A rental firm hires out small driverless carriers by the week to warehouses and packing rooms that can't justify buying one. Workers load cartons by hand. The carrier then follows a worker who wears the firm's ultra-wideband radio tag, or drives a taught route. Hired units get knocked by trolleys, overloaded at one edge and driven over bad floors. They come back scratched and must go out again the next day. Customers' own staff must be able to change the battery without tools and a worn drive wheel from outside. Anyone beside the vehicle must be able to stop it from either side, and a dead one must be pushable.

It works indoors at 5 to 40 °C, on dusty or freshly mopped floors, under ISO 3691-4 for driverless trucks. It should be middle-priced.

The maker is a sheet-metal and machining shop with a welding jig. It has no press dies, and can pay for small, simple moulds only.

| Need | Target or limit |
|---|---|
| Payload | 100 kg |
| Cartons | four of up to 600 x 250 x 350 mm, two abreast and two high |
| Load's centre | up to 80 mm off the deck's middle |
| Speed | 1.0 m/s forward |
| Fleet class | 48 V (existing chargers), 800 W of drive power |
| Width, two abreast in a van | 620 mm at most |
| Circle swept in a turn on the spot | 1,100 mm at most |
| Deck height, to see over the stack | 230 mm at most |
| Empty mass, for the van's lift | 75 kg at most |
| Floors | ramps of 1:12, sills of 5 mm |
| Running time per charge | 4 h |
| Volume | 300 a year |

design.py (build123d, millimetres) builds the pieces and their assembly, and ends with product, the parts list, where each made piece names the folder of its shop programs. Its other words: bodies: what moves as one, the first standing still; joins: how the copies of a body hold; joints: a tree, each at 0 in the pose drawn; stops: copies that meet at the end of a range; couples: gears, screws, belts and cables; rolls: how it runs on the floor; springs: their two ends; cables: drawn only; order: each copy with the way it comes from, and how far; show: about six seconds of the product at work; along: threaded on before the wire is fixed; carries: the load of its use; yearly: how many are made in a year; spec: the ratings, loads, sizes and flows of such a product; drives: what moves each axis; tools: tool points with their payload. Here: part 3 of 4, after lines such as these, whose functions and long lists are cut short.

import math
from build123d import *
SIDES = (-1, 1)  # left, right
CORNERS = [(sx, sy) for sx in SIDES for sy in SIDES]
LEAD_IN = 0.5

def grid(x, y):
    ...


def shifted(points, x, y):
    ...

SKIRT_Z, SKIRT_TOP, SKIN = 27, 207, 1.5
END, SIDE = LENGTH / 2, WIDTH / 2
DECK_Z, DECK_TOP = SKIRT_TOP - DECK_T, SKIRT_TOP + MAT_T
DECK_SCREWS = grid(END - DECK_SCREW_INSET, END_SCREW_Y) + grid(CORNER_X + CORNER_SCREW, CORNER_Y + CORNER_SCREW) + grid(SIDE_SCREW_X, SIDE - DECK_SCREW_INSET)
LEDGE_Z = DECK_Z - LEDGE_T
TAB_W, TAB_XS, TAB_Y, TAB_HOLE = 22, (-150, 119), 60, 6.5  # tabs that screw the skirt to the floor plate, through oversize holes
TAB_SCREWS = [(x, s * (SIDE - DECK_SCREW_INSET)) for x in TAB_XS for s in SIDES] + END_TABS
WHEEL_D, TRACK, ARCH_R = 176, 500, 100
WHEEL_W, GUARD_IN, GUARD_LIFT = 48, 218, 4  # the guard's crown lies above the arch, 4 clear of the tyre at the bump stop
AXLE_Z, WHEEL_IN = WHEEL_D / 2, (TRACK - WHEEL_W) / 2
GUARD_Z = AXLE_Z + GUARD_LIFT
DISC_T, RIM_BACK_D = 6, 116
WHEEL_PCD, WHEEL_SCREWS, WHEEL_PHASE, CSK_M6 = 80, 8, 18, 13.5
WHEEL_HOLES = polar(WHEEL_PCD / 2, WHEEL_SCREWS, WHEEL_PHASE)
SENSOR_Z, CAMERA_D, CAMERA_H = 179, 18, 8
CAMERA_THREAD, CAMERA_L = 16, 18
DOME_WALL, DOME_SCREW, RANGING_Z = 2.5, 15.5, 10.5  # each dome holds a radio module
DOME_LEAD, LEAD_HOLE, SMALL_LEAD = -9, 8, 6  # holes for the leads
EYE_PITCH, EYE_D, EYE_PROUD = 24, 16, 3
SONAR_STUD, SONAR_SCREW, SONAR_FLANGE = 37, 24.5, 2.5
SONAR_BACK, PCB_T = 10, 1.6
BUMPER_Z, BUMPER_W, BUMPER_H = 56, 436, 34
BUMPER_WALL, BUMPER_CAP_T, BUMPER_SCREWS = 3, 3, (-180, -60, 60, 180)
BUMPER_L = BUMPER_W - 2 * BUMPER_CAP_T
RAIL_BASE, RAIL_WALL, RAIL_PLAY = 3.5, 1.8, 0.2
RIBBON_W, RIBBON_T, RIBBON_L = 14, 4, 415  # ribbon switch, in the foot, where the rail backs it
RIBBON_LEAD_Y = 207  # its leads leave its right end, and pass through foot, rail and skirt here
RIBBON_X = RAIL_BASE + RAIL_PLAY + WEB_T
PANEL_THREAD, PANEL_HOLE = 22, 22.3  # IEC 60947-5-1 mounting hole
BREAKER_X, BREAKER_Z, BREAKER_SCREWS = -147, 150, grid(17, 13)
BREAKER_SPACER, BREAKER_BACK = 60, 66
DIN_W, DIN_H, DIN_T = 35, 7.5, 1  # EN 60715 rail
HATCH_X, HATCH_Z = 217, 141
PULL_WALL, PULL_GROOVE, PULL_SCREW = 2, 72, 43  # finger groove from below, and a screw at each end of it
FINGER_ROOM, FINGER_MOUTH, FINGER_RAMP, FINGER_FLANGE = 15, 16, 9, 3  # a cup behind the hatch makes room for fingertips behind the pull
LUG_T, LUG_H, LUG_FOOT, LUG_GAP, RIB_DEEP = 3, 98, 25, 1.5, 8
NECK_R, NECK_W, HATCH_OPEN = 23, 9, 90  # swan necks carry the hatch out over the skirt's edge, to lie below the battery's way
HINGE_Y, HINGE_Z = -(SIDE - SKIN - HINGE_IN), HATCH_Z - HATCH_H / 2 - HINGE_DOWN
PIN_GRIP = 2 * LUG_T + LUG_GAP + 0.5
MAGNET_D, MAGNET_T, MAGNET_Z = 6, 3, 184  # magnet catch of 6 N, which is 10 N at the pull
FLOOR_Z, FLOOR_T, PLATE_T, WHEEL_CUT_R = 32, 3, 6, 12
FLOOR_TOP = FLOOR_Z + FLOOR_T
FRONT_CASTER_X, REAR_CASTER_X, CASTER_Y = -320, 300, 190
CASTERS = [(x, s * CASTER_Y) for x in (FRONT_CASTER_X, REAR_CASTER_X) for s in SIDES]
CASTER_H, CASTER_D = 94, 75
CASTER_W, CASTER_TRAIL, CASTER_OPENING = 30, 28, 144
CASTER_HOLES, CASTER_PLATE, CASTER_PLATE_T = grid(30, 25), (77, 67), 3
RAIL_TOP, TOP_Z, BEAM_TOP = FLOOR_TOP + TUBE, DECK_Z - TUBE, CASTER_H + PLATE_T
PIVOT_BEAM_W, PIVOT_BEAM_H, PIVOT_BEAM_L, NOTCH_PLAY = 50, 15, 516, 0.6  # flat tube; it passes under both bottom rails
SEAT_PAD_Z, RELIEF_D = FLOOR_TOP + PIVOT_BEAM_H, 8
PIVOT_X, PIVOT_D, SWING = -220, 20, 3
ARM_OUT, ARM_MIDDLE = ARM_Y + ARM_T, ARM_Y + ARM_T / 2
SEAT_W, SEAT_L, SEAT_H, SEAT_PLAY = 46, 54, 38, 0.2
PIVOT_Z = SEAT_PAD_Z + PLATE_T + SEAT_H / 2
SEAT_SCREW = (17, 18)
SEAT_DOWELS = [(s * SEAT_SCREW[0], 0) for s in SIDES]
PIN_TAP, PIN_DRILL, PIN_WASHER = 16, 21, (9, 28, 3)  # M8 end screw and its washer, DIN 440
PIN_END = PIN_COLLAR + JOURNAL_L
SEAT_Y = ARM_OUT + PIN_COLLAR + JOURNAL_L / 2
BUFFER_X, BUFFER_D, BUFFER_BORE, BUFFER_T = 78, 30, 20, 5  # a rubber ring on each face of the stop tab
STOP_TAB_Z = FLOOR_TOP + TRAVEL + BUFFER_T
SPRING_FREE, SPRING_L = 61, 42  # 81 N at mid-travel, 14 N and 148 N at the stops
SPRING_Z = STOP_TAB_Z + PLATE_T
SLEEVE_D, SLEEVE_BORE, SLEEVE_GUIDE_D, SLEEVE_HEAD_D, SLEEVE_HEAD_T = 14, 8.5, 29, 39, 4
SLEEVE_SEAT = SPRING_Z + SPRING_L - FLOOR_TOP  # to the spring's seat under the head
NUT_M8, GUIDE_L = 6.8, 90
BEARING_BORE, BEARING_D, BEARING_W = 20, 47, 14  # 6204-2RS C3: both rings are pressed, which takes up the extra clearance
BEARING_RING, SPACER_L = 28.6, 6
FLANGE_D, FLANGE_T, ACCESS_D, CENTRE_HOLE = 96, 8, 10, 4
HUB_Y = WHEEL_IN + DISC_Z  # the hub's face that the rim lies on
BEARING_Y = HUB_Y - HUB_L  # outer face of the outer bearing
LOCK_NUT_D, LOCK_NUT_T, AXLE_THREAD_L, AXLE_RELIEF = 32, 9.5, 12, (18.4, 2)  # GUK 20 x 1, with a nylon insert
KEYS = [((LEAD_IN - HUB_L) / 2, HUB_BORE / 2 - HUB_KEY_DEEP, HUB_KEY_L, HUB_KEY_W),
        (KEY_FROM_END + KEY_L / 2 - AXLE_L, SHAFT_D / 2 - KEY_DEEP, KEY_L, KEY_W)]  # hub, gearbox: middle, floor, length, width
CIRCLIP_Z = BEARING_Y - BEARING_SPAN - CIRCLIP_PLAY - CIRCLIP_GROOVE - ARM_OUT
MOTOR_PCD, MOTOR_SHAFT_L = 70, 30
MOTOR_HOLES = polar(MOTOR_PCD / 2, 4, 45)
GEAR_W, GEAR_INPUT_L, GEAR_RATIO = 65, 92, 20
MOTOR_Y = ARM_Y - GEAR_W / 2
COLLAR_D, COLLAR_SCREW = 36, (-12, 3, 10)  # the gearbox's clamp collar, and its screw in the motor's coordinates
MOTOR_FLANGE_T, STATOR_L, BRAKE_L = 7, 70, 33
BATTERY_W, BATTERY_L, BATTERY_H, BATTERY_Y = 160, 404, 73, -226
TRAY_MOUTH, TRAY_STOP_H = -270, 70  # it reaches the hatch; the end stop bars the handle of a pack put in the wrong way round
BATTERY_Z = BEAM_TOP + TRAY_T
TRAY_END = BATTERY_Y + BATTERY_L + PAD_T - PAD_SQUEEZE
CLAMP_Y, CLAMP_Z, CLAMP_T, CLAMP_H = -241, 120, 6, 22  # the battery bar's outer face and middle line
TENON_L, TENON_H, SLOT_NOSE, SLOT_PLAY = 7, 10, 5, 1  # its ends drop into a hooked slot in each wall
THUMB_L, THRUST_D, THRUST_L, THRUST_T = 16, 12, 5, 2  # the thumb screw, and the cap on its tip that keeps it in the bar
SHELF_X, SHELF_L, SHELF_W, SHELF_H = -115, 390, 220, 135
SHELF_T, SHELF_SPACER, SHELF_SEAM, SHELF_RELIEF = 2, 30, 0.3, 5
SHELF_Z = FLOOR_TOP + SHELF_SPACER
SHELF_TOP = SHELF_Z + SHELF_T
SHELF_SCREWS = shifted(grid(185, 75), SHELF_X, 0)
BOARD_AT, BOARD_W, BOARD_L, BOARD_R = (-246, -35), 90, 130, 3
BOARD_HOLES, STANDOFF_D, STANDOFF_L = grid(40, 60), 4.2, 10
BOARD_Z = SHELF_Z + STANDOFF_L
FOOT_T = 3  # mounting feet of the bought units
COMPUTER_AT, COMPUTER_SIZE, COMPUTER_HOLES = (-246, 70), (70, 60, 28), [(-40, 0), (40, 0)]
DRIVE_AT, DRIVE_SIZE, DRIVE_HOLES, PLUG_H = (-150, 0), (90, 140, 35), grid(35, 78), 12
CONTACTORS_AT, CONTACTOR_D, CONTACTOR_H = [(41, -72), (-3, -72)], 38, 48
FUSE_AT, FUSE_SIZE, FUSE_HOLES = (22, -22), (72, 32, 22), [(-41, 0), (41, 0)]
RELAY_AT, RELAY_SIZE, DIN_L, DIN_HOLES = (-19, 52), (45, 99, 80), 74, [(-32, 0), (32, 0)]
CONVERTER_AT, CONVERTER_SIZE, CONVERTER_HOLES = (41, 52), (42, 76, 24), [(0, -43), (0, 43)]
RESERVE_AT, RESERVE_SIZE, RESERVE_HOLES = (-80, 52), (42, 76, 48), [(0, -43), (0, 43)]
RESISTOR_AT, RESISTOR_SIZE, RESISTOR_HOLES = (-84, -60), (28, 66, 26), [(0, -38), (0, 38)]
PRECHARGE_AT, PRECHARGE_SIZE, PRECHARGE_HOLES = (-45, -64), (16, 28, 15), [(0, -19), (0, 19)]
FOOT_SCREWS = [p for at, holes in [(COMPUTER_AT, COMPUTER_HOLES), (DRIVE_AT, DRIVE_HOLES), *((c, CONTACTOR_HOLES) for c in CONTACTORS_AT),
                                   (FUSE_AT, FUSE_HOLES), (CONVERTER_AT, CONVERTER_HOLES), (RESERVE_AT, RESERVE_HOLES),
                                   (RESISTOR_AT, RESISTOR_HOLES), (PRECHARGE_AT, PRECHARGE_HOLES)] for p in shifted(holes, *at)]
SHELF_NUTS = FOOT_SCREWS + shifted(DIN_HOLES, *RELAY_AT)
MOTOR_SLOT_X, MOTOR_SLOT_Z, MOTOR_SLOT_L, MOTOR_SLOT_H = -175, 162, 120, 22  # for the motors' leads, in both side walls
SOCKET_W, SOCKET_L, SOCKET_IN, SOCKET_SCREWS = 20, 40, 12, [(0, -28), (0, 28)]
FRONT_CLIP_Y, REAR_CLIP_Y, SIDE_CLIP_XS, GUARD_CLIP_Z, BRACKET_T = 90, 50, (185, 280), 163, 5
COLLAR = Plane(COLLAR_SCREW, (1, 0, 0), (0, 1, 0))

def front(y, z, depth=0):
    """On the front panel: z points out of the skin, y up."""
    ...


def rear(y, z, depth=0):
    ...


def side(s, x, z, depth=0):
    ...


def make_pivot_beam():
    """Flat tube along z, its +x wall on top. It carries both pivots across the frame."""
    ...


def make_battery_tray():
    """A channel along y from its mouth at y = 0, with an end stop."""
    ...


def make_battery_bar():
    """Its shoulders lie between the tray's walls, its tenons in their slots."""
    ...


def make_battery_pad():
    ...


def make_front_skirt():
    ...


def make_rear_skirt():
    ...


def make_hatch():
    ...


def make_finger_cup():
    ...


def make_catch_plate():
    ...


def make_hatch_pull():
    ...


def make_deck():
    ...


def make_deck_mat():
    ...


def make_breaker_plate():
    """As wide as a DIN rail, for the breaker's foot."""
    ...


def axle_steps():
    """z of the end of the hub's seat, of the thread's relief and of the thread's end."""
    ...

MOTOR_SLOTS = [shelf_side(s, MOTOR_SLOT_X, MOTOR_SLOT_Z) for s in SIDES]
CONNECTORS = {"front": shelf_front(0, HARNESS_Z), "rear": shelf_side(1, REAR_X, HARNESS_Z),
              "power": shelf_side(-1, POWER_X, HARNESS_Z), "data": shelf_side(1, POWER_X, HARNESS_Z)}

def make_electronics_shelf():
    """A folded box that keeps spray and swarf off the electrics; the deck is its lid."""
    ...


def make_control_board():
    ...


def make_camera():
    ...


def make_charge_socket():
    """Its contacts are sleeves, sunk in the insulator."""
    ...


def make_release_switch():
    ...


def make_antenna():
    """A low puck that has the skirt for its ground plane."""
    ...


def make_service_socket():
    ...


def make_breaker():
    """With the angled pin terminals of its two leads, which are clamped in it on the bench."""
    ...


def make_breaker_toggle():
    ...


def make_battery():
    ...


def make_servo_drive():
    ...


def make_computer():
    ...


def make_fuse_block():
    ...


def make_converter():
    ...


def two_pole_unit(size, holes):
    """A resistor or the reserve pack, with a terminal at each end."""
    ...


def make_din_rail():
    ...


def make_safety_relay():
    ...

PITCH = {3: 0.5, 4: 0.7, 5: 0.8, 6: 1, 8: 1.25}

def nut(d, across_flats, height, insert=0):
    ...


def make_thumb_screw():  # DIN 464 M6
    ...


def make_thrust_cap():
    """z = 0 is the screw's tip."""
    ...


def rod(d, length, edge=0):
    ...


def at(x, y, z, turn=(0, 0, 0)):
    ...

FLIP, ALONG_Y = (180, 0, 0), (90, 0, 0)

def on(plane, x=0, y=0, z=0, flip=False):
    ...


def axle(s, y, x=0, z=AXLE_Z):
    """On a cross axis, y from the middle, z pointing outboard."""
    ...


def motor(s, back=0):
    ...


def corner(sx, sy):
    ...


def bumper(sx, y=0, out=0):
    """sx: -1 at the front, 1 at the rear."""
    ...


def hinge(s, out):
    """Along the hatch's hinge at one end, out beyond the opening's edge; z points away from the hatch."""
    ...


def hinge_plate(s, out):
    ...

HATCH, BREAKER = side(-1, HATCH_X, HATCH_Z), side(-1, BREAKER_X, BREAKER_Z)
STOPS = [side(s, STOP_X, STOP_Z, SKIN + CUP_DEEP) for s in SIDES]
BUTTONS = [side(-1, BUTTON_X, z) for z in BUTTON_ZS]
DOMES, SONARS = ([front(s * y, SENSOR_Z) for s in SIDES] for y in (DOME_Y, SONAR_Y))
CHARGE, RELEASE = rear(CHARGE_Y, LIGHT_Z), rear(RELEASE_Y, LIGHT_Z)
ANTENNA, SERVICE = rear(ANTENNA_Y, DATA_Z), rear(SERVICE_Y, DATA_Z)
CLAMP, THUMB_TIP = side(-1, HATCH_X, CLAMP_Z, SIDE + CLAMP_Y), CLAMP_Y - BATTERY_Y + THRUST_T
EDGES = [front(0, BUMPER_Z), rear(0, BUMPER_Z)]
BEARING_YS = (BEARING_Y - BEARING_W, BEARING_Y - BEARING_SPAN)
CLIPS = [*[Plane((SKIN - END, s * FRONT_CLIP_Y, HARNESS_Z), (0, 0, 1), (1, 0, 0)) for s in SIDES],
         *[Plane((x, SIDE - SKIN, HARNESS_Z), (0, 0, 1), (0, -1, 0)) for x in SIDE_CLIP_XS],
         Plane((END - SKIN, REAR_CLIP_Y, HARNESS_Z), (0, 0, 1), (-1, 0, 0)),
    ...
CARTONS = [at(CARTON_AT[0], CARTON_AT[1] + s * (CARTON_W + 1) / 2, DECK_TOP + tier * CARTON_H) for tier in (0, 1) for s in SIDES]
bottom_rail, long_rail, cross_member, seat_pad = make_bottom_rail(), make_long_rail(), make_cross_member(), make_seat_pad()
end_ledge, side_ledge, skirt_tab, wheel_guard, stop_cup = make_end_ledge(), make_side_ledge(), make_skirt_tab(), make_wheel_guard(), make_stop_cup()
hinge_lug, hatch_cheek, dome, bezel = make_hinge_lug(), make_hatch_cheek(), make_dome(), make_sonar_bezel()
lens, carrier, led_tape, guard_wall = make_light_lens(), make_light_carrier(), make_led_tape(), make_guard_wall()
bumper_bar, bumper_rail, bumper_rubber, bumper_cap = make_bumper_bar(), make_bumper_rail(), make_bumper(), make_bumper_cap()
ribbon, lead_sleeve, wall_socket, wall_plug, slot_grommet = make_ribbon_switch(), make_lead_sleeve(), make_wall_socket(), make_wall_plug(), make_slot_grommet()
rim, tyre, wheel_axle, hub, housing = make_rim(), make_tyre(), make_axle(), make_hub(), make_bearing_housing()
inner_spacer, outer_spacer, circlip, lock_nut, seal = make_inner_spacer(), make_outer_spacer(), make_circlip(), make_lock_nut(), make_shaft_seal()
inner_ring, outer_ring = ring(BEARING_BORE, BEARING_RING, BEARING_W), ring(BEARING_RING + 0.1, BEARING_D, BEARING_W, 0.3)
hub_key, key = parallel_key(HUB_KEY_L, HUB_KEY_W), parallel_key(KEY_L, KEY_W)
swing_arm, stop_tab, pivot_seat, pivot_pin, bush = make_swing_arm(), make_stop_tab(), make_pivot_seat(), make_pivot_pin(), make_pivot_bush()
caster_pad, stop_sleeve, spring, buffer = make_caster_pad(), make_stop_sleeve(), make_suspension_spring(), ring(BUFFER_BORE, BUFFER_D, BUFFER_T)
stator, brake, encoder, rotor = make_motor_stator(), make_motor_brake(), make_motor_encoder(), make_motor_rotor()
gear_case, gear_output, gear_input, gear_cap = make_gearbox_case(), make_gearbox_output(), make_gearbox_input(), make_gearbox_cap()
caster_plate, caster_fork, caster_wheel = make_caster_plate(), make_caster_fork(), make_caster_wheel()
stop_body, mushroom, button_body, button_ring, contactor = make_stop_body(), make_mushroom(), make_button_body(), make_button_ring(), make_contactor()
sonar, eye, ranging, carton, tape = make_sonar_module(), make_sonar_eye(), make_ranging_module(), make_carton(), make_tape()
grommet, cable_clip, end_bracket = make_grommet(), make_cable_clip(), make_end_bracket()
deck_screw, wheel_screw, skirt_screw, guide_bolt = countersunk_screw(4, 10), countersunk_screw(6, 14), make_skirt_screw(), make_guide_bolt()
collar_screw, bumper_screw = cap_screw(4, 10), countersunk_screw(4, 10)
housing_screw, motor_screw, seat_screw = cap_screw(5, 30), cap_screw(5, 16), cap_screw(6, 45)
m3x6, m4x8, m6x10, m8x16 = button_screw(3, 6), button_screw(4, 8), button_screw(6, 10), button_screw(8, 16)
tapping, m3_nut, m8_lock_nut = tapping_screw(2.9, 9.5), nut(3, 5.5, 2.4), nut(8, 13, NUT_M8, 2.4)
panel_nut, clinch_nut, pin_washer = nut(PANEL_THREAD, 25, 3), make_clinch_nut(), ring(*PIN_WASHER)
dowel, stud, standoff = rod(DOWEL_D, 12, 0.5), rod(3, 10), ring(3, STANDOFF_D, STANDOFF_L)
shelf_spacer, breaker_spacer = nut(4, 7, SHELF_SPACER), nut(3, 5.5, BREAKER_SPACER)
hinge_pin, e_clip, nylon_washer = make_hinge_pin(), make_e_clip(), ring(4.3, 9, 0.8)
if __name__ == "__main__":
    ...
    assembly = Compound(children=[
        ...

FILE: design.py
        on(Plane((PIVOT_X, 0, FLOOR_TOP + PIVOT_BEAM_H / 2), (0, 0, 1), (0, 1, 0))) * make_pivot_beam(),  # Pivot beam-1
        *[at(PIVOT_X, s * SEAT_Y, SEAT_PAD_Z) * seat_pad for s in SIDES],  # Seat pad
        at(HATCH_X, TRAY_MOUTH, BEAM_TOP) * make_battery_tray(),  # Battery tray-1
        *[at(x, y, CASTER_H) * caster_plate for x, y in CASTERS],  # Caster plate
        *[at(x, y, CASTER_H) * caster_fork for x, y in CASTERS],  # Caster fork
        *[at(x + CASTER_TRAIL, y, CASTER_D / 2, ALONG_Y) * caster_wheel for x, y in CASTERS],  # Caster wheel
        *[at(x, y, CASTER_H - CASTER_PLATE_T, FLIP) * m6x10 for c in CASTERS for x, y in shifted(CASTER_HOLES, *c)],  # Caster screw

        *[at(0, s * ARM_MIDDLE, AXLE_Z, ALONG_Y) * swing_arm for s in SIDES],  # Swing arm
        *[at(FRONT_CASTER_X, s * CASTER_Y, CASTER_H) * caster_pad for s in SIDES],  # Caster pad
        *[at(BUFFER_X, s * ARM_MIDDLE, STOP_TAB_Z) * stop_tab for s in SIDES],  # Stop tab
        *[at(PIVOT_X, s * SEAT_Y, PIVOT_Z) * pivot_seat for s in SIDES],  # Pivot seat
        *[on(axle(s, SEAT_Y + k * SEAT_L / 2, PIVOT_X, PIVOT_Z), flip=k < 0) * bush for s in SIDES for k in SIDES],  # Pivot bush
        *[on(axle(s, ARM_OUT, PIVOT_X, PIVOT_Z)) * pivot_pin for s in SIDES],  # Pivot pin
        *[on(axle(s, ARM_OUT + PIN_END, PIVOT_X, PIVOT_Z)) * pin_washer for s in SIDES],  # Pivot washer
        *[on(axle(s, ARM_OUT + PIN_END + PIN_WASHER[2], PIVOT_X, PIVOT_Z)) * m8x16 for s in SIDES],  # Pivot screw
        *[at(x, y, SEAT_PAD_Z) * dowel for s in SIDES for x, y in shifted(SEAT_DOWELS, PIVOT_X, s * SEAT_Y)],  # Dowel
        *[at(x, y, PIVOT_Z + SEAT_H / 2) * seat_screw for s in SIDES for x, y in shifted(grid(*SEAT_SCREW), PIVOT_X, s * SEAT_Y)],  # Seat screw
        *[at(BUFFER_X, s * ARM_MIDDLE, FLOOR_Z, FLIP) * guide_bolt for s in SIDES],  # Guide bolt
        *[at(BUFFER_X, s * ARM_MIDDLE, STOP_TAB_Z + dz) * buffer for s in SIDES for dz in (-BUFFER_T, PLATE_T)],  # Bump stop
        *[at(BUFFER_X, s * ARM_MIDDLE, FLOOR_TOP) * stop_sleeve for s in SIDES],  # Stop sleeve
        *[at(BUFFER_X, s * ARM_MIDDLE, SPRING_Z) * spring for s in SIDES],  # Suspension spring
        *[at(BUFFER_X, s * ARM_MIDDLE, FLOOR_TOP + SLEEVE_SEAT + SLEEVE_HEAD_T) * m8_lock_nut for s in SIDES],  # Sleeve nut
        *[on(axle(s, ARM_OUT)) * housing for s in SIDES],  # Bearing housing
        *[on(axle(s, BEARING_Y + LEAD_IN)) * seal for s in SIDES],  # Shaft seal
        *[on(axle(s, y)) * outer_ring for s in SIDES for y in BEARING_YS],  # Bearing outer ring
        *[on(axle(s, y)) * inner_ring for s in SIDES for y in BEARING_YS],  # Bearing inner ring
        *[on(axle(s, BEARING_YS[0] - SPACER_L)) * outer_spacer for s in SIDES],  # Outer spacer
        *[on(axle(s, ARM_OUT + CIRCLIP_Z)) * circlip for s in SIDES],  # Circlip
        *[on(axle(s, BEARING_YS[0] - SPACER_L)) * inner_spacer for s in SIDES],  # Inner spacer
        *[on(axle(s, BEARING_YS[1] - LOCK_NUT_T)) * lock_nut for s in SIDES],  # Axle nut
        *[on(axle(s, HUB_Y)) * wheel_axle for s in SIDES],  # Axle
        *[on(axle(s, HUB_Y)) * hub for s in SIDES],  # Hub
        *[on(axle(s, HUB_Y + KEYS[0][0]), KEYS[0][1]) * hub_key for s in SIDES],  # Hub key
        *[on(axle(s, HUB_Y + KEYS[1][0]), KEYS[1][1]) * key for s in SIDES],  # Key
        *[on(axle(s, ARM_OUT + FLANGE_T), x, y) * housing_screw for s in SIDES for x, y in MOTOR_HOLES],  # Housing screw
        *[on(axle(s, MOTOR_Y)) * gear_case for s in SIDES],  # Gearbox case
        *[on(axle(s, MOTOR_Y)) * gear_output for s in SIDES],  # Gearbox output
        *[on(axle(s, MOTOR_Y - GEAR_W / 2)) * gear_cap for s in SIDES],  # Gearbox cap
        *[on(motor(s)) * gear_input for s in SIDES],  # Gearbox input
        *[on(motor(s)) * COLLAR.location * collar_screw for s in SIDES],  # Collar screw
        *[on(motor(s)) * stator for s in SIDES],  # Motor stator
        *[on(motor(s)) * rotor for s in SIDES],  # Motor rotor
        *[on(motor(s, STATOR_L)) * brake for s in SIDES],  # Motor brake
        *[on(motor(s, STATOR_L + BRAKE_L)) * encoder for s in SIDES],  # Motor encoder
        *[on(motor(s, MOTOR_FLANGE_T), x, y, flip=True) * motor_screw for s in SIDES for x, y in MOTOR_HOLES],  # Motor screw
        *[on(axle(s, WHEEL_IN)) * rim for s in SIDES],  # Rim
        *[on(axle(s, WHEEL_IN)) * tyre for s in SIDES],  # Tyre
        *[on(axle(s, HUB_Y + DISC_T), x, y) * wheel_screw for s in SIDES for x, y in WHEEL_HOLES],  # Wheel screw

        at(HATCH_X, BATTERY_Y, BATTERY_Z) * make_battery(),  # Battery-1
        on(CLAMP) * make_battery_bar(),  # Battery bar-1
        at(HATCH_X, TRAY_END, CLAMP_Z, ALONG_Y) * make_battery_pad(),  # Battery pad-1
        on(CLAMP, z=THUMB_TIP + THUMB_L) * make_thumb_screw(),  # Thumb screw-1
        on(CLAMP, z=THUMB_TIP) * make_thrust_cap(),  # Thrust cap-1
        at(SHELF_X, 0, SHELF_Z) * make_electronics_shelf(),  # Electronics shelf-1
        *[at(x, y, FLOOR_TOP) * shelf_spacer for x, y in SHELF_SCREWS],  # Shelf spacer
        *[at(x, y, SHELF_TOP) * m4x8 for x, y in SHELF_SCREWS],  # Shelf screw
        *[at(x, y, SHELF_TOP + 1) * m4x8 for x, y in shifted(DIN_HOLES, *RELAY_AT)],  # Shelf screw
        *[at(x, y, FLOOR_Z, FLIP) * m4x8 for x, y in SHELF_SCREWS],  # Shelf screw
        *[at(x, y, SHELF_Z, FLIP) * clinch_nut for x, y in SHELF_NUTS],  # Shelf nut
        *[on(p, x, y, -SHELF_T, flip=True) * clinch_nut for p in CONNECTORS.values() for x, y in SOCKET_SCREWS],  # Shelf nut
        *[at(x, y, SHELF_TOP + FOOT_T) * m4x8 for x, y in FOOT_SCREWS],  # Unit screw
        *[at(x, y, SHELF_Z) * standoff for x, y in shifted(BOARD_HOLES, *BOARD_AT)],  # Standoff

        at(*BOARD_AT, BOARD_Z) * make_control_board(),  # Control board-1
        *[at(x, y, BOARD_Z + PCB_T) * m3x6 for x, y in shifted(BOARD_HOLES, *BOARD_AT)],  # Board screw
        at(*COMPUTER_AT, SHELF_TOP) * make_computer(),  # Computer-1
        at(*DRIVE_AT, SHELF_TOP) * make_servo_drive(),  # Servo drive-1
        *[at(x, y, SHELF_TOP) * contactor for x, y in CONTACTORS_AT],  # Contactor
        at(*FUSE_AT, SHELF_TOP) * make_fuse_block(),  # Fuse block-1
        at(*CONVERTER_AT, SHELF_TOP) * make_converter(),  # Converter-1
        at(*RESERVE_AT, SHELF_TOP) * two_pole_unit(RESERVE_SIZE, RESERVE_HOLES),  # Reserve pack-1
        at(*RESISTOR_AT, SHELF_TOP) * two_pole_unit(RESISTOR_SIZE, RESISTOR_HOLES),  # Chopper resistor-1
        at(*PRECHARGE_AT, SHELF_TOP) * two_pole_unit(PRECHARGE_SIZE, PRECHARGE_HOLES),  # Precharge resistor-1
        at(*RELAY_AT, SHELF_TOP) * make_din_rail(),  # DIN rail-1
        at(*RELAY_AT, SHELF_TOP + DIN_H) * make_safety_relay(),  # Safety relay-1
        *[at(RELAY_AT[0] + s * (RELAY_SIZE[0] + BRACKET_T) / 2, RELAY_AT[1], SHELF_TOP + DIN_H) * end_bracket for s in SIDES],  # End bracket
        *[on(CONNECTORS[name]) * wall_socket for name in ("front", "rear")],  # Harness socket
        *[on(CONNECTORS[name]) * wall_plug for name in ("front", "rear")],  # Harness plug
        on(CONNECTORS["power"]) * wall_socket,  # Power socket-1
        on(CONNECTORS["power"]) * wall_plug,  # Power plug-1
        on(CONNECTORS["data"]) * wall_socket,  # Data socket-1
        on(CONNECTORS["data"]) * wall_plug,  # Data plug-1
        *[on(p, x, y, FOOT_T) * m4x8 for p in CONNECTORS.values() for x, y in SOCKET_SCREWS],  # Socket screw
        *[on(p) * slot_grommet for p in MOTOR_SLOTS],  # Slot grommet

        at(0, 0, 0) * make_front_skirt(),  # Front skirt-1
        at(0, 0, 0) * make_rear_skirt(),  # Rear skirt-1
        *[at(0, 0, LEDGE_Z, (0, 0, 90 - 90 * s)) * end_ledge for s in SIDES],  # End ledge
        *[at(0, s * (SIDE - SKIN), LEDGE_Z, (0, 0, 90 + 90 * s)) * side_ledge for s in SIDES],  # Side ledge
        *[at(x, s * (SIDE - SKIN), FLOOR_TOP, (0, 0, 90 + 90 * s)) * skirt_tab for x in TAB_XS for s in SIDES],  # Skirt tab
        *[at(sx * (END - SKIN), sy * TAB_Y, FLOOR_TOP, (0, 0, 90 * sx)) * skirt_tab for sx, sy in CORNERS],  # Skirt tab
        *[at(x, y, FLOOR_Z, FLIP) * skirt_screw for x, y in TAB_SCREWS],  # Skirt screw
        *[on(side(s, 0, GUARD_Z, SKIN)) * wheel_guard for s in SIDES],  # Wheel guard
        *[on(side(s, 0, GUARD_Z, SIDE - GUARD_IN)) * guard_wall for s in SIDES],  # Guard wall
        *[on(p) * cable_clip for p in CLIPS],  # Cable clip
        *[on(p) * stop_cup for p in STOPS],  # Stop cup
        *[on(p) * stop_body for p in STOPS],  # Stop switch
        *[on(p) * mushroom for p in STOPS],  # Stop mushroom
        *[on(p, z=-SKIN, flip=True) * panel_nut for p in (*STOPS, *BUTTONS, CHARGE, RELEASE, ANTENNA, SERVICE)],  # Panel nut
        on(BUTTONS[0]) * button_body,  # Start button-1
        on(BUTTONS[0]) * button_ring,  # Green ring-1
        on(BUTTONS[1]) * button_body,  # Halt button-1
        on(BUTTONS[1]) * button_ring,  # Red ring-1
        on(BUTTONS[2]) * button_body,  # Reset button-1
        on(BUTTONS[2]) * button_ring,  # Yellow ring-1
        on(CHARGE) * make_charge_socket(),  # Charge socket-1
        on(RELEASE) * make_release_switch(),  # Release switch-1
        on(ANTENNA) * make_antenna(),  # Antenna-1
        on(SERVICE) * make_service_socket(),  # Service socket-1
        on(BREAKER) * make_breaker(),  # Breaker-1
        on(BREAKER) * make_breaker_toggle(),  # Breaker toggle-1
        on(BREAKER, z=-SKIN - BREAKER_SPACER) * make_breaker_plate(),  # Breaker plate-1
        *[on(BREAKER, x, y, -SKIN, flip=True) * breaker_spacer for x, y in BREAKER_SCREWS],  # Breaker spacer
        *[on(BREAKER, x, y) * m3x6 for x, y in BREAKER_SCREWS],  # Breaker screw
        *[on(BREAKER, x, y, -SKIN - DIN_T - BREAKER_SPACER, flip=True) * m3x6 for x, y in BREAKER_SCREWS],  # Breaker screw
        on(front(0, SENSOR_Z)) * make_camera(),  # Camera-1
        on(front(0, SENSOR_Z), z=-SKIN, flip=True) * nut(CAMERA_THREAD, 19, 3),  # Camera nut-1
        *[on(p) * dome for p in DOMES],  # Dome
        *[on(p, z=RANGING_Z) * ranging for p in DOMES],  # Ranging module
        *[on(p, 0, DOME_LEAD) * grommet for p in DOMES],  # Grommet
        *[on(p, k * DOME_SCREW, 0, -SKIN, flip=True) * tapping for p in DOMES for k in SIDES],  # Dome screw
        *[on(p) * bezel for p in SONARS],  # Sonar bezel
        *[on(p) * sonar for p in SONARS],  # Sonar module
        *[on(p, k * EYE_PITCH / 2, 0, -SONAR_BACK) * eye for p in SONARS for k in SIDES],  # Sonar eye
        *[on(p, k * SONAR_SCREW, 0, -SONAR_BACK - PCB_T, flip=True) * tapping for p in SONARS for k in SIDES],  # Sonar screw
        *[on(p, k * SONAR_STUD, flip=True) * stud for p in SONARS for k in SIDES],  # Stud
        *[on(p, k * SONAR_STUD, 0, -SKIN - SONAR_FLANGE, flip=True) * m3_nut for p in SONARS for k in SIDES],  # Stud nut
        *[corner(*c) * lens for c in CORNERS],  # Light lens
        *[corner(*c) * carrier for c in CORNERS],  # Light carrier
        *[corner(*c) * led_tape for c in CORNERS],  # LED tape
        on(HATCH) * make_hatch(),  # Hatch-1
        on(HATCH) * make_hatch_pull(),  # Hatch pull-1
        on(HATCH, z=-SKIN) * make_finger_cup(),  # Finger cup-1
        *[on(HATCH, s * PULL_SCREW, 0, -SKIN - FINGER_FLANGE, flip=True) * tapping for s in SIDES],  # Pull screw
        *[hinge_plate(s, LUG_T / 2) * hinge_lug for s in SIDES],  # Hinge lug
        *[hinge_plate(s, -LUG_GAP - LUG_T / 2) * hatch_cheek for s in SIDES],  # Hatch cheek
        *[hinge(s, -LUG_GAP / 2 - 0.4) * nylon_washer for s in SIDES],  # Hinge washer
        *[hinge(s, -LUG_GAP - LUG_T) * at(0, 0, 0, FLIP) * hinge_pin for s in SIDES],  # Hinge pin
        *[hinge(s, PIN_GRIP - LUG_GAP - LUG_T) * at(0, 0, 0, (0, 0, 180)) * e_clip for s in SIDES],  # Hinge clip
        on(side(-1, HATCH_X, LEDGE_Z, SKIN + MAGNET_T)) * make_catch_plate(),  # Catch plate-1
        on(side(-1, HATCH_X, MAGNET_Z, SKIN + MAGNET_T)) * rod(MAGNET_D, MAGNET_T, 0.2),  # Magnet-1

        *[on(p, z=-SKIN) * bumper_bar for p in EDGES],  # Bumper bar
        *[on(face(RIBBON_LEAD_Y, BUMPER_Z)) * lead_sleeve for face in (front, rear)],  # Lead sleeve
        *[bumper(sx) * bumper_rail for sx in SIDES],  # Bumper rail
        *[on(p, y, 0, RAIL_BASE) * bumper_screw for p in EDGES for y in BUMPER_SCREWS],  # Bumper screw
        *[bumper(sx, -BUMPER_L / 2, RIBBON_X) * ribbon for sx in SIDES],  # Ribbon switch
        *[bumper(sx) * bumper_rubber for sx in SIDES],  # Bumper
        *[bumper(sx, sy * (BUMPER_W - BUMPER_CAP_T) / 2) * bumper_cap for sx, sy in CORNERS],  # Bumper cap
        at(0, 0, DECK_Z) * make_deck(),  # Deck-1
        at(0, 0, SKIRT_TOP) * make_deck_mat(),  # Deck mat-1
        *[at(x, y, SKIRT_TOP) * deck_screw for x, y in DECK_SCREWS],  # Deck screw
        *[place * carton for place in CARTONS],  # Carton
        *[place * tape for place in CARTONS],  # Carton tape
    ])

# The product

ORANGE, FRAME_GREY, BLACK, WHITE, BRIGHT = "#f56a1e paint", "#33363a paint", "#161616 plastic", "#f4f4f2 plastic", "aluminium"
S235, S355, DC01, ALUMINIUM = "mild steel S235", "structural steel S355", "steel DC01", "aluminium 6061-T6"
MOTOR = "brushless servo motor, 60 frame, 48 V 400 W, 1.27 N m at 3000 rpm, with 24 V brake and 1024-line safety encoder (PL d) with two isolated outputs"
GEARBOX = "right-angle planetary gearbox, 65 frame, 20:1, keyed hollow output 14"
BEARING = "ball bearing 6204-2RS C3"
CASTER = "plate castor, 75 mm polyurethane wheel, 94 high, plate 77 x 67, 100 kg"
STOP = "emergency stop switch, 22 mm, 40 mm mushroom, 2 NC contacts 24 V 3 A"
SONAR = "ultrasonic safety sensor module, 40 kHz, 24 V 1 W, self-testing, protective field to 2 m in switched sets, warning field, fail-safe outputs"
CIRCUIT_BREAKER = "DC circuit breaker, 1 pole, 125 V 32 A, curve C"
HARNESS = "wall socket with coded latching plug, 40 poles of 5 A and 2 of 16 A, 125 V"
POWER = "wall socket with keyed latching plug, 2 poles, finger-proof, 125 V 60 A"
DATA = "wall socket with coded latching plug, with a 50 ohm coaxial insert and a shielded Ethernet insert"
CARTON = "taped carton 590 x 240 x 350"


def made(name, material, finish, **more):
    return {name: {"folder": name.lower().replace(" ", "_"), "material": material, "finish": finish, **more}}


def bought(name, what, finish=None, grams=None, **more):
    return {name: {"bought": what, **({"finish": finish} if finish else {}), **({"grams": grams} if grams else {}), **more}}


def thread(male, d, pitch, start, end):
    return {"male": male, "d": d, "pitch": pitch, "from": list(start), "to": list(end)}


def on_axis(male, d, pitch, z0, z1):
    return [thread(male, d, pitch, (0, 0, z0), (0, 0, z1))]


def n(name, first, last=None):
    """The names of copies first to last."""
    return [f"{name}-{k}" for k in range(first, (last or first) + 1)]


def of_side(k, *names):
    """The copies on side k (1 left, 2 right); (name, count) where a side has several."""
    return [c for name in names for c in (n(name[0], (k - 1) * name[1] + 1, k * name[1]) if isinstance(name, tuple) else n(name, k))]


PANEL = on_axis(True, PANEL_THREAD, 1, 0, -12)
pieces = {}
for entry in [
    *[made(name, S235, FRAME_GREY) for name in ("Floor plate", "Bottom rail", "Long rail", "Cross member", "Middle member", "Outrigger",
                                                "Front post", "Corner post", "Middle post", "Stub post", "Caster beam", "Seat pad", "Battery tray")],
    made("Pivot beam", S355, FRAME_GREY), made("Hatch", S355, ORANGE),
    *[made(name, DC01, ORANGE) for name in ("Front skirt", "Rear skirt", "Wheel guard", "Guard wall", "Stop cup")],
    *[made(name, S235, ORANGE) for name in ("End ledge", "Side ledge", "Skirt tab", "Hinge lug", "Hatch cheek", "Catch plate", "Bumper bar")],
    made("Deck", ALUMINIUM, "#454749 paint"), made("Deck mat", "rubber NBR", "#454749 rubber"),
    made("Hatch pull", "PA12", WHITE), made("Finger cup", "PA12", "#f56a1e plastic"),
    made("Dome", "ABS", BLACK), made("Sonar bezel", "ABS", BLACK), made("Light lens", "acrylic", "#55595c clear"), made("Light carrier", "ABS", BLACK),
    made("Bumper", "rubber EPDM", "#1c1c1c rubber"), made("Bumper cap", "rubber EPDM", "#1c1c1c rubber"), made("Bumper rail", "aluminium 6063-T6", BRIGHT),
    made("Swing arm", S355, "zinc steel"), made("Pivot pin", S355, "zinc steel"), made("Stop tab", S235, "zinc steel"), made("Pivot seat", ALUMINIUM, BRIGHT),
    made("Caster pad", S235, "zinc steel"), made("Stop sleeve", ALUMINIUM, BRIGHT), made("Bearing housing", ALUMINIUM, BRIGHT),
    made("Suspension spring", "spring steel", "blackened steel"),
    made("Inner spacer", "free-cutting steel 11SMnPb30", "blackened steel"), made("Outer spacer", ALUMINIUM, BRIGHT),
    made("Axle", "alloy steel 42CrMo4", "nickel", threads=on_axis(True, BEARING_BORE, 1, axle_steps()[1] - AXLE_RELIEF[1], axle_steps()[2])), made("Hub", "steel C45", "zinc steel"),
    made("Rim", ALUMINIUM, "polished aluminium"), made("Tyre", "rubber NR", "#1a1a1a rubber"),
    made("Battery bar", S235, "zinc steel"), made("Battery pad", "foam", "black foam"), made("Breaker plate", DC01, "zinc steel"),
    made("Electronics shelf", "aluminium 5052-H32", BRIGHT), made("Control board", "FR4", "green"),

    bought("Motor stator", MOTOR, "black paint", 850), bought("Motor rotor", MOTOR, "steel", 430),
    bought("Motor brake", MOTOR, "dark grey paint", 380), bought("Motor encoder", MOTOR, BLACK, 130),
    bought("Gearbox case", GEARBOX, BRIGHT, 1350, threads=[thread(False, 5, PITCH[5], (x, y, GEAR_W / 2), (x, y, GEAR_W / 2 - 14)) for x, y in MOTOR_HOLES]
           + [thread(False, 5, PITCH[5], (-GEAR_INPUT_L, y, z), (12 - GEAR_INPUT_L, y, z)) for y, z in MOTOR_HOLES]),
    bought("Gearbox output", GEARBOX, "steel", 270),
    bought("Gearbox input", GEARBOX, "steel", 250,
           threads=[thread(False, 4, PITCH[4], (COLLAR_SCREW[0], -0.5, COLLAR_SCREW[2]), (COLLAR_SCREW[0], -12, COLLAR_SCREW[2]))]),
    bought("Collar screw", "ISO4762 M4x10"), bought("Gearbox cap", "rubber sealing plug for a bore of 25", "black rubber", 3, material="rubber NBR"),
    bought("Bearing inner ring", BEARING, "steel", material="steel"), bought("Bearing outer ring", BEARING, "steel", material="steel"),
    bought("Circlip", "internal circlip DIN 472 47 x 1.75", "blackened steel", 7, material="spring steel", flexible=True),
    bought("Shaft seal", "radial shaft seal 32 x 42 x 7", "black rubber", 5, material="rubber NBR"),
    bought("Axle nut", "self-locking ring nut GUK M20x1, 32 x 9.5, with nylon insert", "steel", 28, material="steel", threads=on_axis(False, BEARING_BORE, 1, 0, LOCK_NUT_T)),
    bought("Key", "parallel key DIN 6885 A 5 x 5 x 25", "steel", 5, material="steel"),
    bought("Hub key", "parallel key DIN 6885 A 6 x 6 x 16", "steel", 4, material="steel"),
    bought("Pivot bush", "flanged plain bush 20 x 23 x 16.5, bronze with PTFE", "bronze", 16, material="phosphor bronze"),
    bought("Pivot washer", "washer DIN 440 M8, 9 x 28 x 3", "zinc steel", 13, material="steel"),
    bought("Bump stop", "rubber buffer washer 30 x 20 x 5, 80 Shore A", "black rubber", 2.3, material="rubber NBR"),
    bought("Caster plate", CASTER, "zinc steel", 250), bought("Caster fork", CASTER, "zinc steel", 230), bought("Caster wheel", CASTER, "#3a3a3a plastic", 250),

    bought("Battery", "LiFePO4 battery pack 48 V 15 Ah with protection board (BMS), 50 A fuse and thermistor", "#24508f paint", 7000),
    bought("Servo drive", "dual servo motor driver 48 V (80 V at most), 2 x 15 A, 30 A peak, with chopper and brake outputs, "
           "enable (quick stop when it drops), inhibit and brake release inputs, CAN", "#202326 paint", 620),
    bought("Computer", "fanless navigation computer 24 V 10 W, with Ethernet and a WLAN radio for an outside antenna", BRIGHT, 180),
    bought("Contactor", "DC contactor 80 V 100 A with mirror contact, coil 24 V 3 W", BLACK, 170),
    bought("Fuse block", "distribution block 80 V with fuses of 40 A, 15 A and 5 A, and a return bar", BLACK, 110),
    bought("Converter", "DC-DC converter 48 V (36 to 75 V) to 24 V 100 W, fused outputs", BRIGHT, 170),
    bought("Reserve pack", "NiMH reserve battery 24 V 0.8 Ah in a case, with its charger and a 2 A fuse", "grey plastic", 300),
    bought("Chopper resistor", "aluminium-housed resistor 10 ohm, for pulses of 400 W", "gold", 110),
    bought("Precharge resistor", "aluminium-housed resistor 47 ohm, for pulses of 75 W", "gold", 15),
    bought("Harness socket", HARNESS, BLACK, 25), bought("Harness plug", HARNESS, "grey plastic", 20),
    bought("Power socket", POWER, BLACK, 30), bought("Power plug", POWER, "#c0281e plastic", 25),
    bought("Data socket", DATA, BLACK, 25), bought("Data plug", DATA, "#24508f plastic", 20),
    bought("Safety relay", "configurable safety relay 24 V 4 W with two supply inputs, two channels, four contacts 3 A (two off-delayed), for stop switches, "
           "8.2 kohm safety edges and field sensors, with a speed and direction monitor that supplies and reads two safety encoders", "#f0c814 plastic", 340),
    bought("DIN rail", "DIN rail 35 x 7.5, 74 long", "zinc steel", 25, material="steel"),
    bought("End bracket", "snap-on DIN rail end bracket, 5 wide", "grey plastic", 5, material="PA6"),
    bought("Stop switch", STOP, BLACK, 35, threads=PANEL), bought("Stop mushroom", STOP, "#e0101c plastic", 12),
    *[piece for name, colour, shade in (("Start", "green", "#35b050"), ("Halt", "red", "#d8384a"), ("Reset", "yellow", "#f5dc3c"))
      for what in [f"push button switch 22 mm, 24 V 2 A, {colour} ring lamp"]
      for piece in (bought(f"{name} button", what, "#f0f0ec plastic", 30, threads=PANEL), bought(f"{colour.title()} ring", what, f"{shade} plastic", 1))],
    bought("Charge socket", "charging socket, 2 poles and pilot contact, keyed, 80 V 15 A, M22", BLACK, 25, threads=PANEL),
    bought("Release switch", "push button switch 22 mm, spring return, with guard collar, 2 NO contacts 24 V 3 A", "#24508f plastic", 35, threads=PANEL),
    bought("Antenna", "panel-mount WLAN antenna, 2.4 and 5 GHz, 46 x 15, M22, with its coaxial lead", BLACK, 40, threads=PANEL),
    bought("Service socket", "RJ45 Ethernet panel socket M22 with a dust shutter and its lead", BLACK, 20, threads=PANEL),
    bought("Panel nut", "panel nut M22x1", "nickel", 4, material="brass", threads=on_axis(False, PANEL_THREAD, 1, 0, 3)),
    bought("Breaker", CIRCUIT_BREAKER, WHITE, 105), bought("Breaker toggle", CIRCUIT_BREAKER, BLACK, 3),
    bought("Camera", "panel camera M16, USB, 5 V 1 W", BLACK, 15, threads=on_axis(True, CAMERA_THREAD, 1, 0, -12)),
    bought("Camera nut", "panel nut M16x1", "nickel", 3, material="brass", threads=on_axis(False, CAMERA_THREAD, 1, 0, 3)),
    bought("Ranging module", "ultra-wideband radio ranging module 3.3 V 0.2 W", "#1d3f7a plastic", 4),
    bought("Sonar module", SONAR, "#1d3f7a plastic", 6), bought("Sonar eye", SONAR, "#ececec plastic", 2),
    bought("LED tape", "flexible LED tape 24 V 1.2 W, 10 x 125", WHITE, 3),
    bought("Ribbon switch", f"ribbon switch for safety edges 24 V, closes at 3 N, {RIBBON_W} x {RIBBON_L}, leads at one end, 8.2 kohm end resistor in the other", "yellow plastic", 30),
    bought("Grommet", "rubber grommet for a hole of 8", "black rubber", 0.3, material="rubber EPDM"),
    bought("Lead sleeve", "rubber cable sleeve grommet 8 x 6.5", "black rubber", 0.4, material="rubber EPDM"),
    bought("Slot grommet", f"oval rubber grommet for a slot of {MOTOR_SLOT_L} x {MOTOR_SLOT_H}", "black rubber", 6, material="rubber EPDM"),
    bought("Cable clip", "self-adhesive cable clip 32 x 12, with a snap gate", BLACK, 2, material="PA6"),

    bought("Breaker spacer", "hexagon spacer M3 x 60, female both ends", "nickel", 9, material="brass",
           threads=on_axis(False, 3, PITCH[3], 0, 8) + on_axis(False, 3, PITCH[3], BREAKER_SPACER, BREAKER_SPACER - 8)),
    bought("Shelf spacer", "hexagon spacer M4 x 30, female both ends", "nickel", 9, material="brass",
           threads=on_axis(False, 4, PITCH[4], 0, 10) + on_axis(False, 4, PITCH[4], SHELF_SPACER, SHELF_SPACER - 10)),
    bought("Thumb screw", "knurled thumb screw DIN 464 M6x16 with a locking patch", "zinc steel", 28, material="steel", threads=on_axis(True, 6, PITCH[6], 0, -THUMB_L)),
    bought("Thrust cap", "push-on thrust cap for M6, 12 across", BLACK, 0.6, material="PA6"),
    bought("Skirt screw", "flanged button head screw ISO 7380-2 M4x8", "zinc steel", 1.4, material="steel", threads=on_axis(True, 4, PITCH[4], 0, -8)),
    bought("Hinge pin", "grooved clevis pin 4, grip 8", "zinc steel", 1.4, material="steel"),
    bought("Hinge clip", "DIN6799 3.2", flexible=True), bought("Hinge washer", "NYLON M4"),
    bought("Deck screw", "ISO10642 M4x10", "blackened steel"), bought("Bumper screw", "ISO10642 M4x10"), bought("Wheel screw", "ISO10642 M6x14", "blackened steel"),
    bought("Housing screw", "ISO4762 M5x30"), bought("Motor screw", "ISO4762 M5x16"), bought("Pivot screw", "ISO7380 M8x16"),
    bought("Seat screw", "ISO4762 M6x45"), bought("Caster screw", "ISO7380 M6x10"),
    bought("Shelf screw", "ISO7380 M4x8"), bought("Unit screw", "ISO7380 M4x8"), bought("Socket screw", "ISO7380 M4x8"),
    bought("Board screw", "ISO7380 M3x6"), bought("Breaker screw", "ISO7380 M3x6", "blackened steel"),
    bought("Dome screw", "TAPPING 2.9x9.5"), bought("Sonar screw", "TAPPING 2.9x9.5"), bought("Pull screw", "TAPPING 2.9x9.5"),
    bought("Guide bolt", f"ISO4017 M8x{GUIDE_L}"), bought("Sleeve nut", "ISO7040 M8"),
    bought("Dowel", "ISO2338 5x12"), bought("Stud", "STUD M3x10", ORANGE), bought("Stud nut", "ISO4032 M3"), bought("Standoff", "STANDOFF M3x10"),
    bought("Shelf nut", "CLINCH M4"), bought("Magnet", f"MAGNET {MAGNET_D}x{MAGNET_T}"),

    bought("Carton", CARTON, "#d6a877 paint", 600, material="card", prop=True), bought("Carton tape", CARTON, "#74502a plastic", 2, prop=True),
]:
    pieces |= entry

NAMED_SIDES = [(1, -1, "left"), (2, 1, "right")]
CASTER_NAMES = ["front left", "front right", "rear left", "rear right"]
bodies, joints, couples, drives, stops, springs = {"chassis": ["Floor plate-1"]}, [], [], [], [], []
for k, s, name in NAMED_SIDES:
    bodies[f"{name} arm"] = of_side(k, "Swing arm", "Caster pad", "Caster plate", ("Caster screw", 4), "Stop tab", ("Bump stop", 2),
                                    "Pivot pin", "Pivot washer", "Pivot screw", "Bearing housing", "Shaft seal",
                                    ("Bearing outer ring", 2), "Outer spacer", "Circlip", ("Housing screw", 4),
                                    "Gearbox case", "Gearbox cap", "Motor stator", "Motor brake", "Motor encoder", ("Motor screw", 4))
    bodies[f"{name} wheel"] = of_side(k, "Axle", "Hub", "Hub key", ("Bearing inner ring", 2), "Inner spacer", "Axle nut",
                                      "Key", "Gearbox output", "Rim", "Tyre", ("Wheel screw", WHEEL_SCREWS))
    bodies[f"{name} rotor"] = of_side(k, "Motor rotor", "Gearbox input", "Collar screw")
    joints += [
        {"name": f"{name} suspension", "type": "hinge", "on": "chassis", "moves": f"{name} arm",
         "at": [PIVOT_X, s * SEAT_Y, PIVOT_Z], "axis": [0, -1, 0], "range": [-SWING, SWING]},
        {"name": f"{name} wheel", "type": "hinge", "on": f"{name} arm", "moves": f"{name} wheel", "at": [0, s * TRACK / 2, AXLE_Z], "axis": [0, -1, 0]},
        {"name": f"{name} rotor", "type": "hinge", "on": f"{name} arm", "moves": f"{name} rotor", "at": [-GEAR_INPUT_L, s * MOTOR_Y, AXLE_Z], "axis": [1, 0, 0]}]
    couples.append({"follows": f"{name} rotor", "drive": f"{name} wheel", "ratio": s * GEAR_RATIO,
                    "between": of_side(k, "Gearbox input", "Gearbox output"), "unit": True})
    # Rated: 1.27 N m x 20 x 0.88. The driver's current limit holds the peak. 3000 rpm at the motor is 1.38 m/s.
    drives.append({"joint": f"{name} wheel", "by": of_side(k, "Motor stator", "Motor rotor"), "rated": 22, "peak": 60, "speed": 900, "brake": True})
    stops += [{"joint": f"{name} suspension", "at": SWING, "between": [f"Bump stop-{2 * k}", f"Stop sleeve-{k}"]},
              {"joint": f"{name} suspension", "at": -SWING, "between": [f"Bump stop-{2 * k - 1}", "Floor plate-1"]}]
    springs.append({"copy": f"Suspension spring-{k}", "from": [f"{name} arm", [BUFFER_X, s * ARM_MIDDLE, SPRING_Z]],
                    "to": ["chassis", [BUFFER_X, s * ARM_MIDDLE, SPRING_Z + SPRING_L]]})
for k, (name, (x, y), carried_by) in enumerate(zip(CASTER_NAMES, CASTERS, ("left arm", "right arm", "chassis", "chassis")), 1):
    bodies |= {f"{name} fork": n("Caster fork", k), f"{name} caster": n("Caster wheel", k)}
    joints += [{"name": f"{name} swivel", "type": "hinge", "on": carried_by, "moves": f"{name} fork", "at": [x, y, CASTER_H - 10], "axis": [0, 0, 1]},
               {"name": f"{name} caster", "type": "hinge", "on": f"{name} fork", "moves": f"{name} caster",
                "at": [x + CASTER_TRAIL, y, CASTER_D / 2], "axis": [0, -1, 0]}]
bodies["hatch"] = ["Hatch-1", "Hatch pull-1", "Finger cup-1", *n("Pull screw", 1, 2), *n("Hatch cheek", 1, 2)]
joints.append({"name": "hatch", "type": "hinge", "on": "chassis", "moves": "hatch", "at": [HATCH_X, HINGE_Y, HINGE_Z],
               "axis": [1, 0, 0], "range": [0, HATCH_OPEN], "holds_by": ["Magnet-1", "Hatch-1"]})
stops += [{"joint": "hatch", "at": 0, "between": ["Hatch-1", "Magnet-1"]}, {"joint": "hatch", "at": HATCH_OPEN, "between": ["Hatch cheek-1", "Rear skirt-1"]}]


def joined(how, first, *others):
    return [[first, other, how] for other in others]


# The frame and the arms are MIG welded, the shell is TIG welded and ground flush outside.
CLINCHED = len(SHELF_NUTS) + len(CONNECTORS) * len(SOCKET_SCREWS)
joins = [
    *joined("weld", "Floor plate-1", *n("Bottom rail", 1, 2), "Pivot beam-1"), *joined("weld", "Pivot beam-1", *n("Seat pad", 1, 2)),
    *joined("weld", "Battery tray-1", "Cross member-3", "Caster beam-1"),
    *joined("weld", "Front skirt-1", "Rear skirt-1", "End ledge-1", *n("Side ledge", 1, 2), *n("Wheel guard", 1, 2), *n("Stop cup", 1, 2),
            *n("Skirt tab", 1, 2), *n("Skirt tab", 5, 6), "Bumper bar-1"),
    *joined("weld", "Rear skirt-1", "End ledge-2", *n("Side ledge", 1, 2), *n("Wheel guard", 1, 2), *n("Hinge lug", 1, 2),
            *n("Skirt tab", 3, 4), *n("Skirt tab", 7, 8), "Bumper bar-2"),
    *joined("weld", "Side ledge-1", "Catch plate-1"), *joined("weld", "Hatch-1", *n("Hatch cheek", 1, 2)),
    *joined("press", "Thumb screw-1", "Thrust cap-1"),
    # Self-clinching parts: the sheet flows into their grooves
    *joined("press", "Front skirt-1", *n("Stud", 1, 4)), *joined("press", "Electronics shelf-1", *n("Shelf nut", 1, CLINCHED), *n("Standoff", 1, 4)),
    *joined("glue", "Catch plate-1", "Magnet-1"), *joined("glue", "Battery tray-1", "Battery pad-1"), *joined("glue", "Deck-1", "Deck mat-1"),
    *joined("glue", "Front skirt-1", *n("Cable clip", 1, 2), "Cable clip-9"), *joined("glue", "Rear skirt-1", *n("Cable clip", 3, 5), "Cable clip-8", "Cable clip-10"),
    *joined("glue", "Guard wall-1", "Cable clip-6", "Cable clip-11"), *joined("glue", "Guard wall-2", "Cable clip-7"),
    *joined("snap", "DIN rail-1", "Safety relay-1", *n("End bracket", 1, 2)),
    *joined("rests", "Battery-1", "Battery tray-1"),
    *joined("rests", "Carton-1", "Deck mat-1"), *joined("rests", "Carton-2", "Deck mat-1"),
    *joined("rests", "Carton-3", "Carton-1"), *joined("rests", "Carton-4", "Carton-2")]
for k, (sx, sy) in enumerate(CORNERS, 1):
    joins += joined("weld", f"Long rail-{(sy + 3) // 2}", f"Cross member-{(sx + 3) // 2}")
    joins += joined("glue", f"Light carrier-{k}", "Front skirt-1" if sx < 0 else "Rear skirt-1", f"Light lens-{k}", f"LED tape-{k}")
for k, s, name in NAMED_SIDES:
    joins += joined("weld", f"Middle post-{k}", f"Bottom rail-{k}", "Middle member-1", "Cross member-3") + joined("weld", "Middle member-1", f"Long rail-{k}")
    joins += joined("weld", f"Bottom rail-{k}", "Pivot beam-1", f"Outrigger-{k}") + joined("weld", "Floor plate-1", f"Outrigger-{k}")
    joins += joined("weld", f"Front post-{k}", "Floor plate-1", f"Bottom rail-{k}", "Cross member-1")
    joins += joined("weld", f"Stub post-{k}", f"Bottom rail-{k}", "Caster beam-1")
    joins += joined("weld", f"Corner post-{k}", "Caster beam-1", "Cross member-2") + joined("weld", f"Wheel guard-{k}", f"Guard wall-{k}")
    joins += joined("weld", f"Swing arm-{k}", f"Caster pad-{k}", f"Stop tab-{k}", f"Pivot pin-{k}") + joined("press", f"Seat pad-{k}", *of_side(k, ("Dowel", 2)))
    joins += joined("press", f"Pivot seat-{k}", *of_side(k, ("Pivot bush", 2))) + joined("press", f"Axle-{k}", *of_side(k, ("Bearing inner ring", 2)))
    joins += joined("press", f"Bearing housing-{k}", *of_side(k, "Shaft seal", ("Bearing outer ring", 2)))
    joins += joined("press", f"Gearbox case-{k}", f"Gearbox cap-{k}") + joined("clamp", f"Gearbox input-{k}", f"Motor rotor-{k}")
    joins += joined("overmould", f"Tyre-{k}", f"Rim-{k}") + joined("glue", f"Stop tab-{k}", *of_side(k, ("Bump stop", 2))) + joined("glue", f"Dome-{k}", f"Ranging module-{k}")
for k, skirt in enumerate(("Front skirt-1", "Rear skirt-1"), 1):  # the ribbon slides in dry, and is glued at its leads' end only
    joins += joined("glue", f"Bumper-{k}", *of_side(k, "Ribbon switch", ("Bumper cap", 2))) + joined("press", skirt, f"Lead sleeve-{k}")


# Order of assembly

ABOVE, BELOW, AHEAD, BEHIND, LEFT, RIGHT = [0, 0, 1], [0, 0, -1], [-1, 0, 0], [1, 0, 0], [0, -1, 0], [0, 1, 0]


def put(copies, way=None, travel=60, **more):
    return {"put": [copies] if isinstance(copies, str) else copies, **({"from": way, "travel": travel} if way else {}), **more}


def group(name, *steps):
    return {"group": name, "steps": list(steps)}


def drive_steps(k, s, name):
    out, inward, one = [0, s, 0], [0, -s, 0], lambda *names: of_side(k, *names)
    first, second = 2 * k - 1, 2 * k
    return [
        group(f"{name} shaft", put(one("Axle")), put(one("Hub key"), BEHIND, 20), put(one("Hub"), inward, 110)),
        group(f"{name} hub", put(one("Bearing housing")), put(one("Shaft seal"), out),
              put([f"Bearing outer ring-{first}", f"Bearing inner ring-{first}"], inward), put(one("Outer spacer"), inward),
              put(f"@{name} shaft", out, 130), put(one("Inner spacer"), inward, 90),
              put([f"Bearing outer ring-{second}", f"Bearing inner ring-{second}"], inward, 80), put(one("Axle nut"), inward),
              put(one("Circlip"), inward), put(one("Key"), BEHIND, 20)),
        group(f"{name} seat", put(one("Pivot seat")), put(f"Pivot bush-{first}", inward, 20), put(f"Pivot bush-{second}", out, 20)),
        group(f"{name} drive", put(one("Swing arm")), put(one("Stop tab"), BEHIND), put(one("Caster pad"), BELOW), put(one("Pivot pin"), out),
              put(f"Bump stop-{first}", BELOW, 20), put(f"Bump stop-{second}", ABOVE, 20),
              put(f"@{name} hub", out, 80), put(one("Gearbox case", "Gearbox output", "Gearbox input"), inward),
              put(one(("Housing screw", 4)), out, 90), put(one("Gearbox cap"), inward, 20),
              put(one("Motor stator", "Motor rotor", "Motor brake", "Motor encoder"), AHEAD, MOTOR_SHAFT_L + 5),
              put(one(("Motor screw", 4)), AHEAD, 155), put(one("Collar screw"), ABOVE),
              put(f"@{name} seat", out, 80), put(one("Pivot washer"), out, 20), put(one("Pivot screw"), out, 30)),
        put(one(("Dowel", 2)), ABOVE, 20), put(f"@{name} drive", path=[[0, 0, 10], [0, s * 200, 0]]), put(one(("Seat screw", 4)), ABOVE),
        put(one("Suspension spring"), ABOVE, 70), put(one("Stop sleeve"), ABOVE, 90), put(one("Guide bolt"), BELOW, 100), put(one("Sleeve nut"), ABOVE, 20),
        # The tyre is vulcanised on its rim, not pushed on
        group(f"{name} road wheel", put(one("Rim")), put(one("Tyre"), out)), put(f"@{name} road wheel", out), put(one(("Wheel screw", WHEEL_SCREWS)), out, 30)]


def light_steps(k, sx, sy):
    return [group(f"light {k}", put(f"Light carrier-{k}"), put(f"LED tape-{k}", [sx, sy, 0], 30)),
            put(f"@light {k}", path=[[-2 * sx, -2 * sy, 0], [0, -30 * sy, 0], [-30 * sx, 0, 0]]), put(f"Light lens-{k}", [sx, sy, 0], 30)]


def edge_steps(k, sx):
    """Ribbon and rubber slide in with the leads trailing from the open end; there they are then fed through the sleeve, and the cap is glued on."""
    out, one = [sx, 0, 0], lambda *names: of_side(k, *names)
    return [put(one("Bumper rail"), out), put(one(("Bumper screw", 4)), out, 20), put(one("Lead sleeve"), [-sx, 0, 0]),
            group(f"safety edge {k}", put(one("Bumper")), put(one("Ribbon switch"), RIGHT, BUMPER_W)), put(f"@safety edge {k}", RIGHT, BUMPER_W),
            put(f"Bumper cap-{2 * k - 1}", LEFT), put(f"Bumper cap-{2 * k}", RIGHT)]


def connector_steps(k, plane, *halves):
    out, inward = list(plane.z_dir), list(-plane.z_dir)
    return [put(n("Shelf nut", len(SHELF_NUTS) + 2 * k - 1, len(SHELF_NUTS) + 2 * k), inward, 15), put(list(halves), out, 20), put(of_side(k, ("Socket screw", 2)), out, 30)]


order = [
    put("Floor plate-1"), put("Pivot beam-1", ABOVE), put([*n("Bottom rail", 1, 2), *n("Seat pad", 1, 2)], ABOVE),
    put(n("Outrigger", 1, 2), ABOVE), put([*n("Stub post", 1, 2), *n("Middle post", 1, 2), *n("Front post", 1, 2)], ABOVE),
    put(["Caster beam-1", "Cross member-3"], ABOVE, 120), put(n("Corner post", 1, 2), ABOVE), put("Battery tray-1", ABOVE, 100),
    put([*n("Cross member", 1, 2), "Middle member-1"], ABOVE), put(n("Long rail", 1, 2), ABOVE), put("Battery pad-1", LEFT, 20),
    *[step for row in NAMED_SIDES for step in drive_steps(*row)],
    *[put([f"Caster {part}-{k}" for part in ("plate", "fork", "wheel")], BELOW, 100) for k in range(1, 5)], put(n("Caster screw", 1, 16), BELOW, 90),

    group("electronics", put("Electronics shelf-1"), put([*n("Shelf nut", 1, len(SHELF_NUTS)), *n("Standoff", 1, 4)], BELOW, 15),
          put(["Computer-1", "Servo drive-1", *n("Contactor", 1, 2), "Fuse block-1", "Converter-1", "Reserve pack-1", "Chopper resistor-1",
               "Precharge resistor-1", "DIN rail-1", "Control board-1"], ABOVE, SHELF_H),
          put([*n("Unit screw", 1, len(FOOT_SCREWS)), *n("Shelf screw", 5, 6), *n("Board screw", 1, 4)], ABOVE, SHELF_H),
          put("Safety relay-1", ABOVE, SHELF_H), put(n("End bracket", 1, 2), ABOVE, SHELF_H), put("Slot grommet-1", LEFT, 10), put("Slot grommet-2", RIGHT, 10),
          *connector_steps(1, CONNECTORS["front"], "Harness socket-1", "Harness plug-1"),
          *connector_steps(2, CONNECTORS["rear"], "Harness socket-2", "Harness plug-2"),
          *connector_steps(3, CONNECTORS["power"], "Power socket-1", "Power plug-1"),
          *connector_steps(4, CONNECTORS["data"], "Data socket-1", "Data plug-1")),
    put(n("Shelf spacer", 1, 4), ABOVE), put(n("Shelf screw", 7, 10), BELOW, 20), put("@electronics", ABOVE, 150), put(n("Shelf screw", 1, 4), ABOVE, SHELF_H),
    put("Battery-1", LEFT, 450), group("battery clamp", put("Battery bar-1"), put("Thumb screw-1", LEFT, 30), put("Thrust cap-1", RIGHT, 15)),
    put("@battery clamp", path=[[0, 0, SLOT_NOSE + SLOT_PLAY / 2], [0, -60, 0]]),
    group("hatch door", put("Hatch-1"), put(n("Hatch cheek", 1, 2), RIGHT), put("Hatch pull-1", LEFT), put("Finger cup-1", RIGHT), put(n("Pull screw", 1, 2), RIGHT)),
    group("breaker", put("Breaker plate-1"), put(["Breaker-1", "Breaker toggle-1"], BEHIND),
          put(n("Breaker spacer", 1, 4), LEFT, 70), put(n("Breaker screw", 5, 8), RIGHT)),
    *[group(f"dome {k}", put(f"Dome-{k}"), put(f"Ranging module-{k}", BEHIND)) for k in (1, 2)],
    *[group(f"sonar {k}", put(f"Sonar bezel-{k}"), put(of_side(k, "Sonar module", ("Sonar eye", 2)), BEHIND),
            put(of_side(k, ("Sonar screw", 2)), BEHIND)) for k in (1, 2)],
    group("shell", put("Front skirt-1"), put("Rear skirt-1", BEHIND),
          *[put(of_side(k, "Wheel guard", "Stop cup"), [0, -s, 0]) for k, s, name in NAMED_SIDES], put("Guard wall-1", RIGHT), put("Guard wall-2", LEFT),
          put("Bumper bar-1", BEHIND), put("Bumper bar-2", AHEAD), put(n("Skirt tab", 1, len(TAB_SCREWS)), BELOW), put(n("Hinge lug", 1, 2), RIGHT),
          put(n("End ledge", 1, 2), ABOVE), put(n("Side ledge", 1, 2), ABOVE), put("Catch plate-1", RIGHT), put(n("Stud", 1, 4), AHEAD),
          *[step for k, c in enumerate(CORNERS, 1) for step in light_steps(k, *c)],
          *[step for k, s, name in NAMED_SIDES for step in (put(of_side(k, "Stop switch", "Stop mushroom"), [0, s, 0], 80), put(f"Panel nut-{k}", [0, -s, 0]))],
          put(["Start button-1", "Green ring-1"], LEFT), put(["Halt button-1", "Red ring-1"], LEFT),
          put(["Reset button-1", "Yellow ring-1"], LEFT), put(n("Panel nut", 3, 5), RIGHT),
          put(["Charge socket-1", "Release switch-1", "Antenna-1", "Service socket-1"], BEHIND), put(n("Panel nut", 6, 9), AHEAD),
          put("@breaker", RIGHT), put(n("Breaker screw", 1, 4), LEFT),
          put("Camera-1", AHEAD), put("Camera nut-1", BEHIND), put(n("Grommet", 1, 2), AHEAD, 10),
          put("@dome 1", AHEAD), put("@dome 2", AHEAD), put(n("Dome screw", 1, 4), BEHIND),
          put("@sonar 1", BEHIND), put("@sonar 2", BEHIND), put(n("Stud nut", 1, 4), BEHIND),
          put("Magnet-1", LEFT), put("@hatch door", turn={"at": [HATCH_X, HINGE_Y, HINGE_Z], "axis": [1, 0, 0], "angle": 85}, path=[[0, 0, 28], [0, -60, 0]]),
          put(n("Hinge washer", 1, 2), RIGHT), put("Hinge pin-1", BEHIND, 50),
          put("Hinge pin-2", AHEAD, 50), put(n("Hinge clip", 1, 2), RIGHT, 15),
          *edge_steps(1, -1), *edge_steps(2, 1), *[put(f"Cable clip-{k}", list(p.z_dir)) for k, p in enumerate(CLIPS, 1)]),
    put("@shell", ABOVE, 200), put(n("Skirt screw", 1, len(TAB_SCREWS)), BELOW, 20),
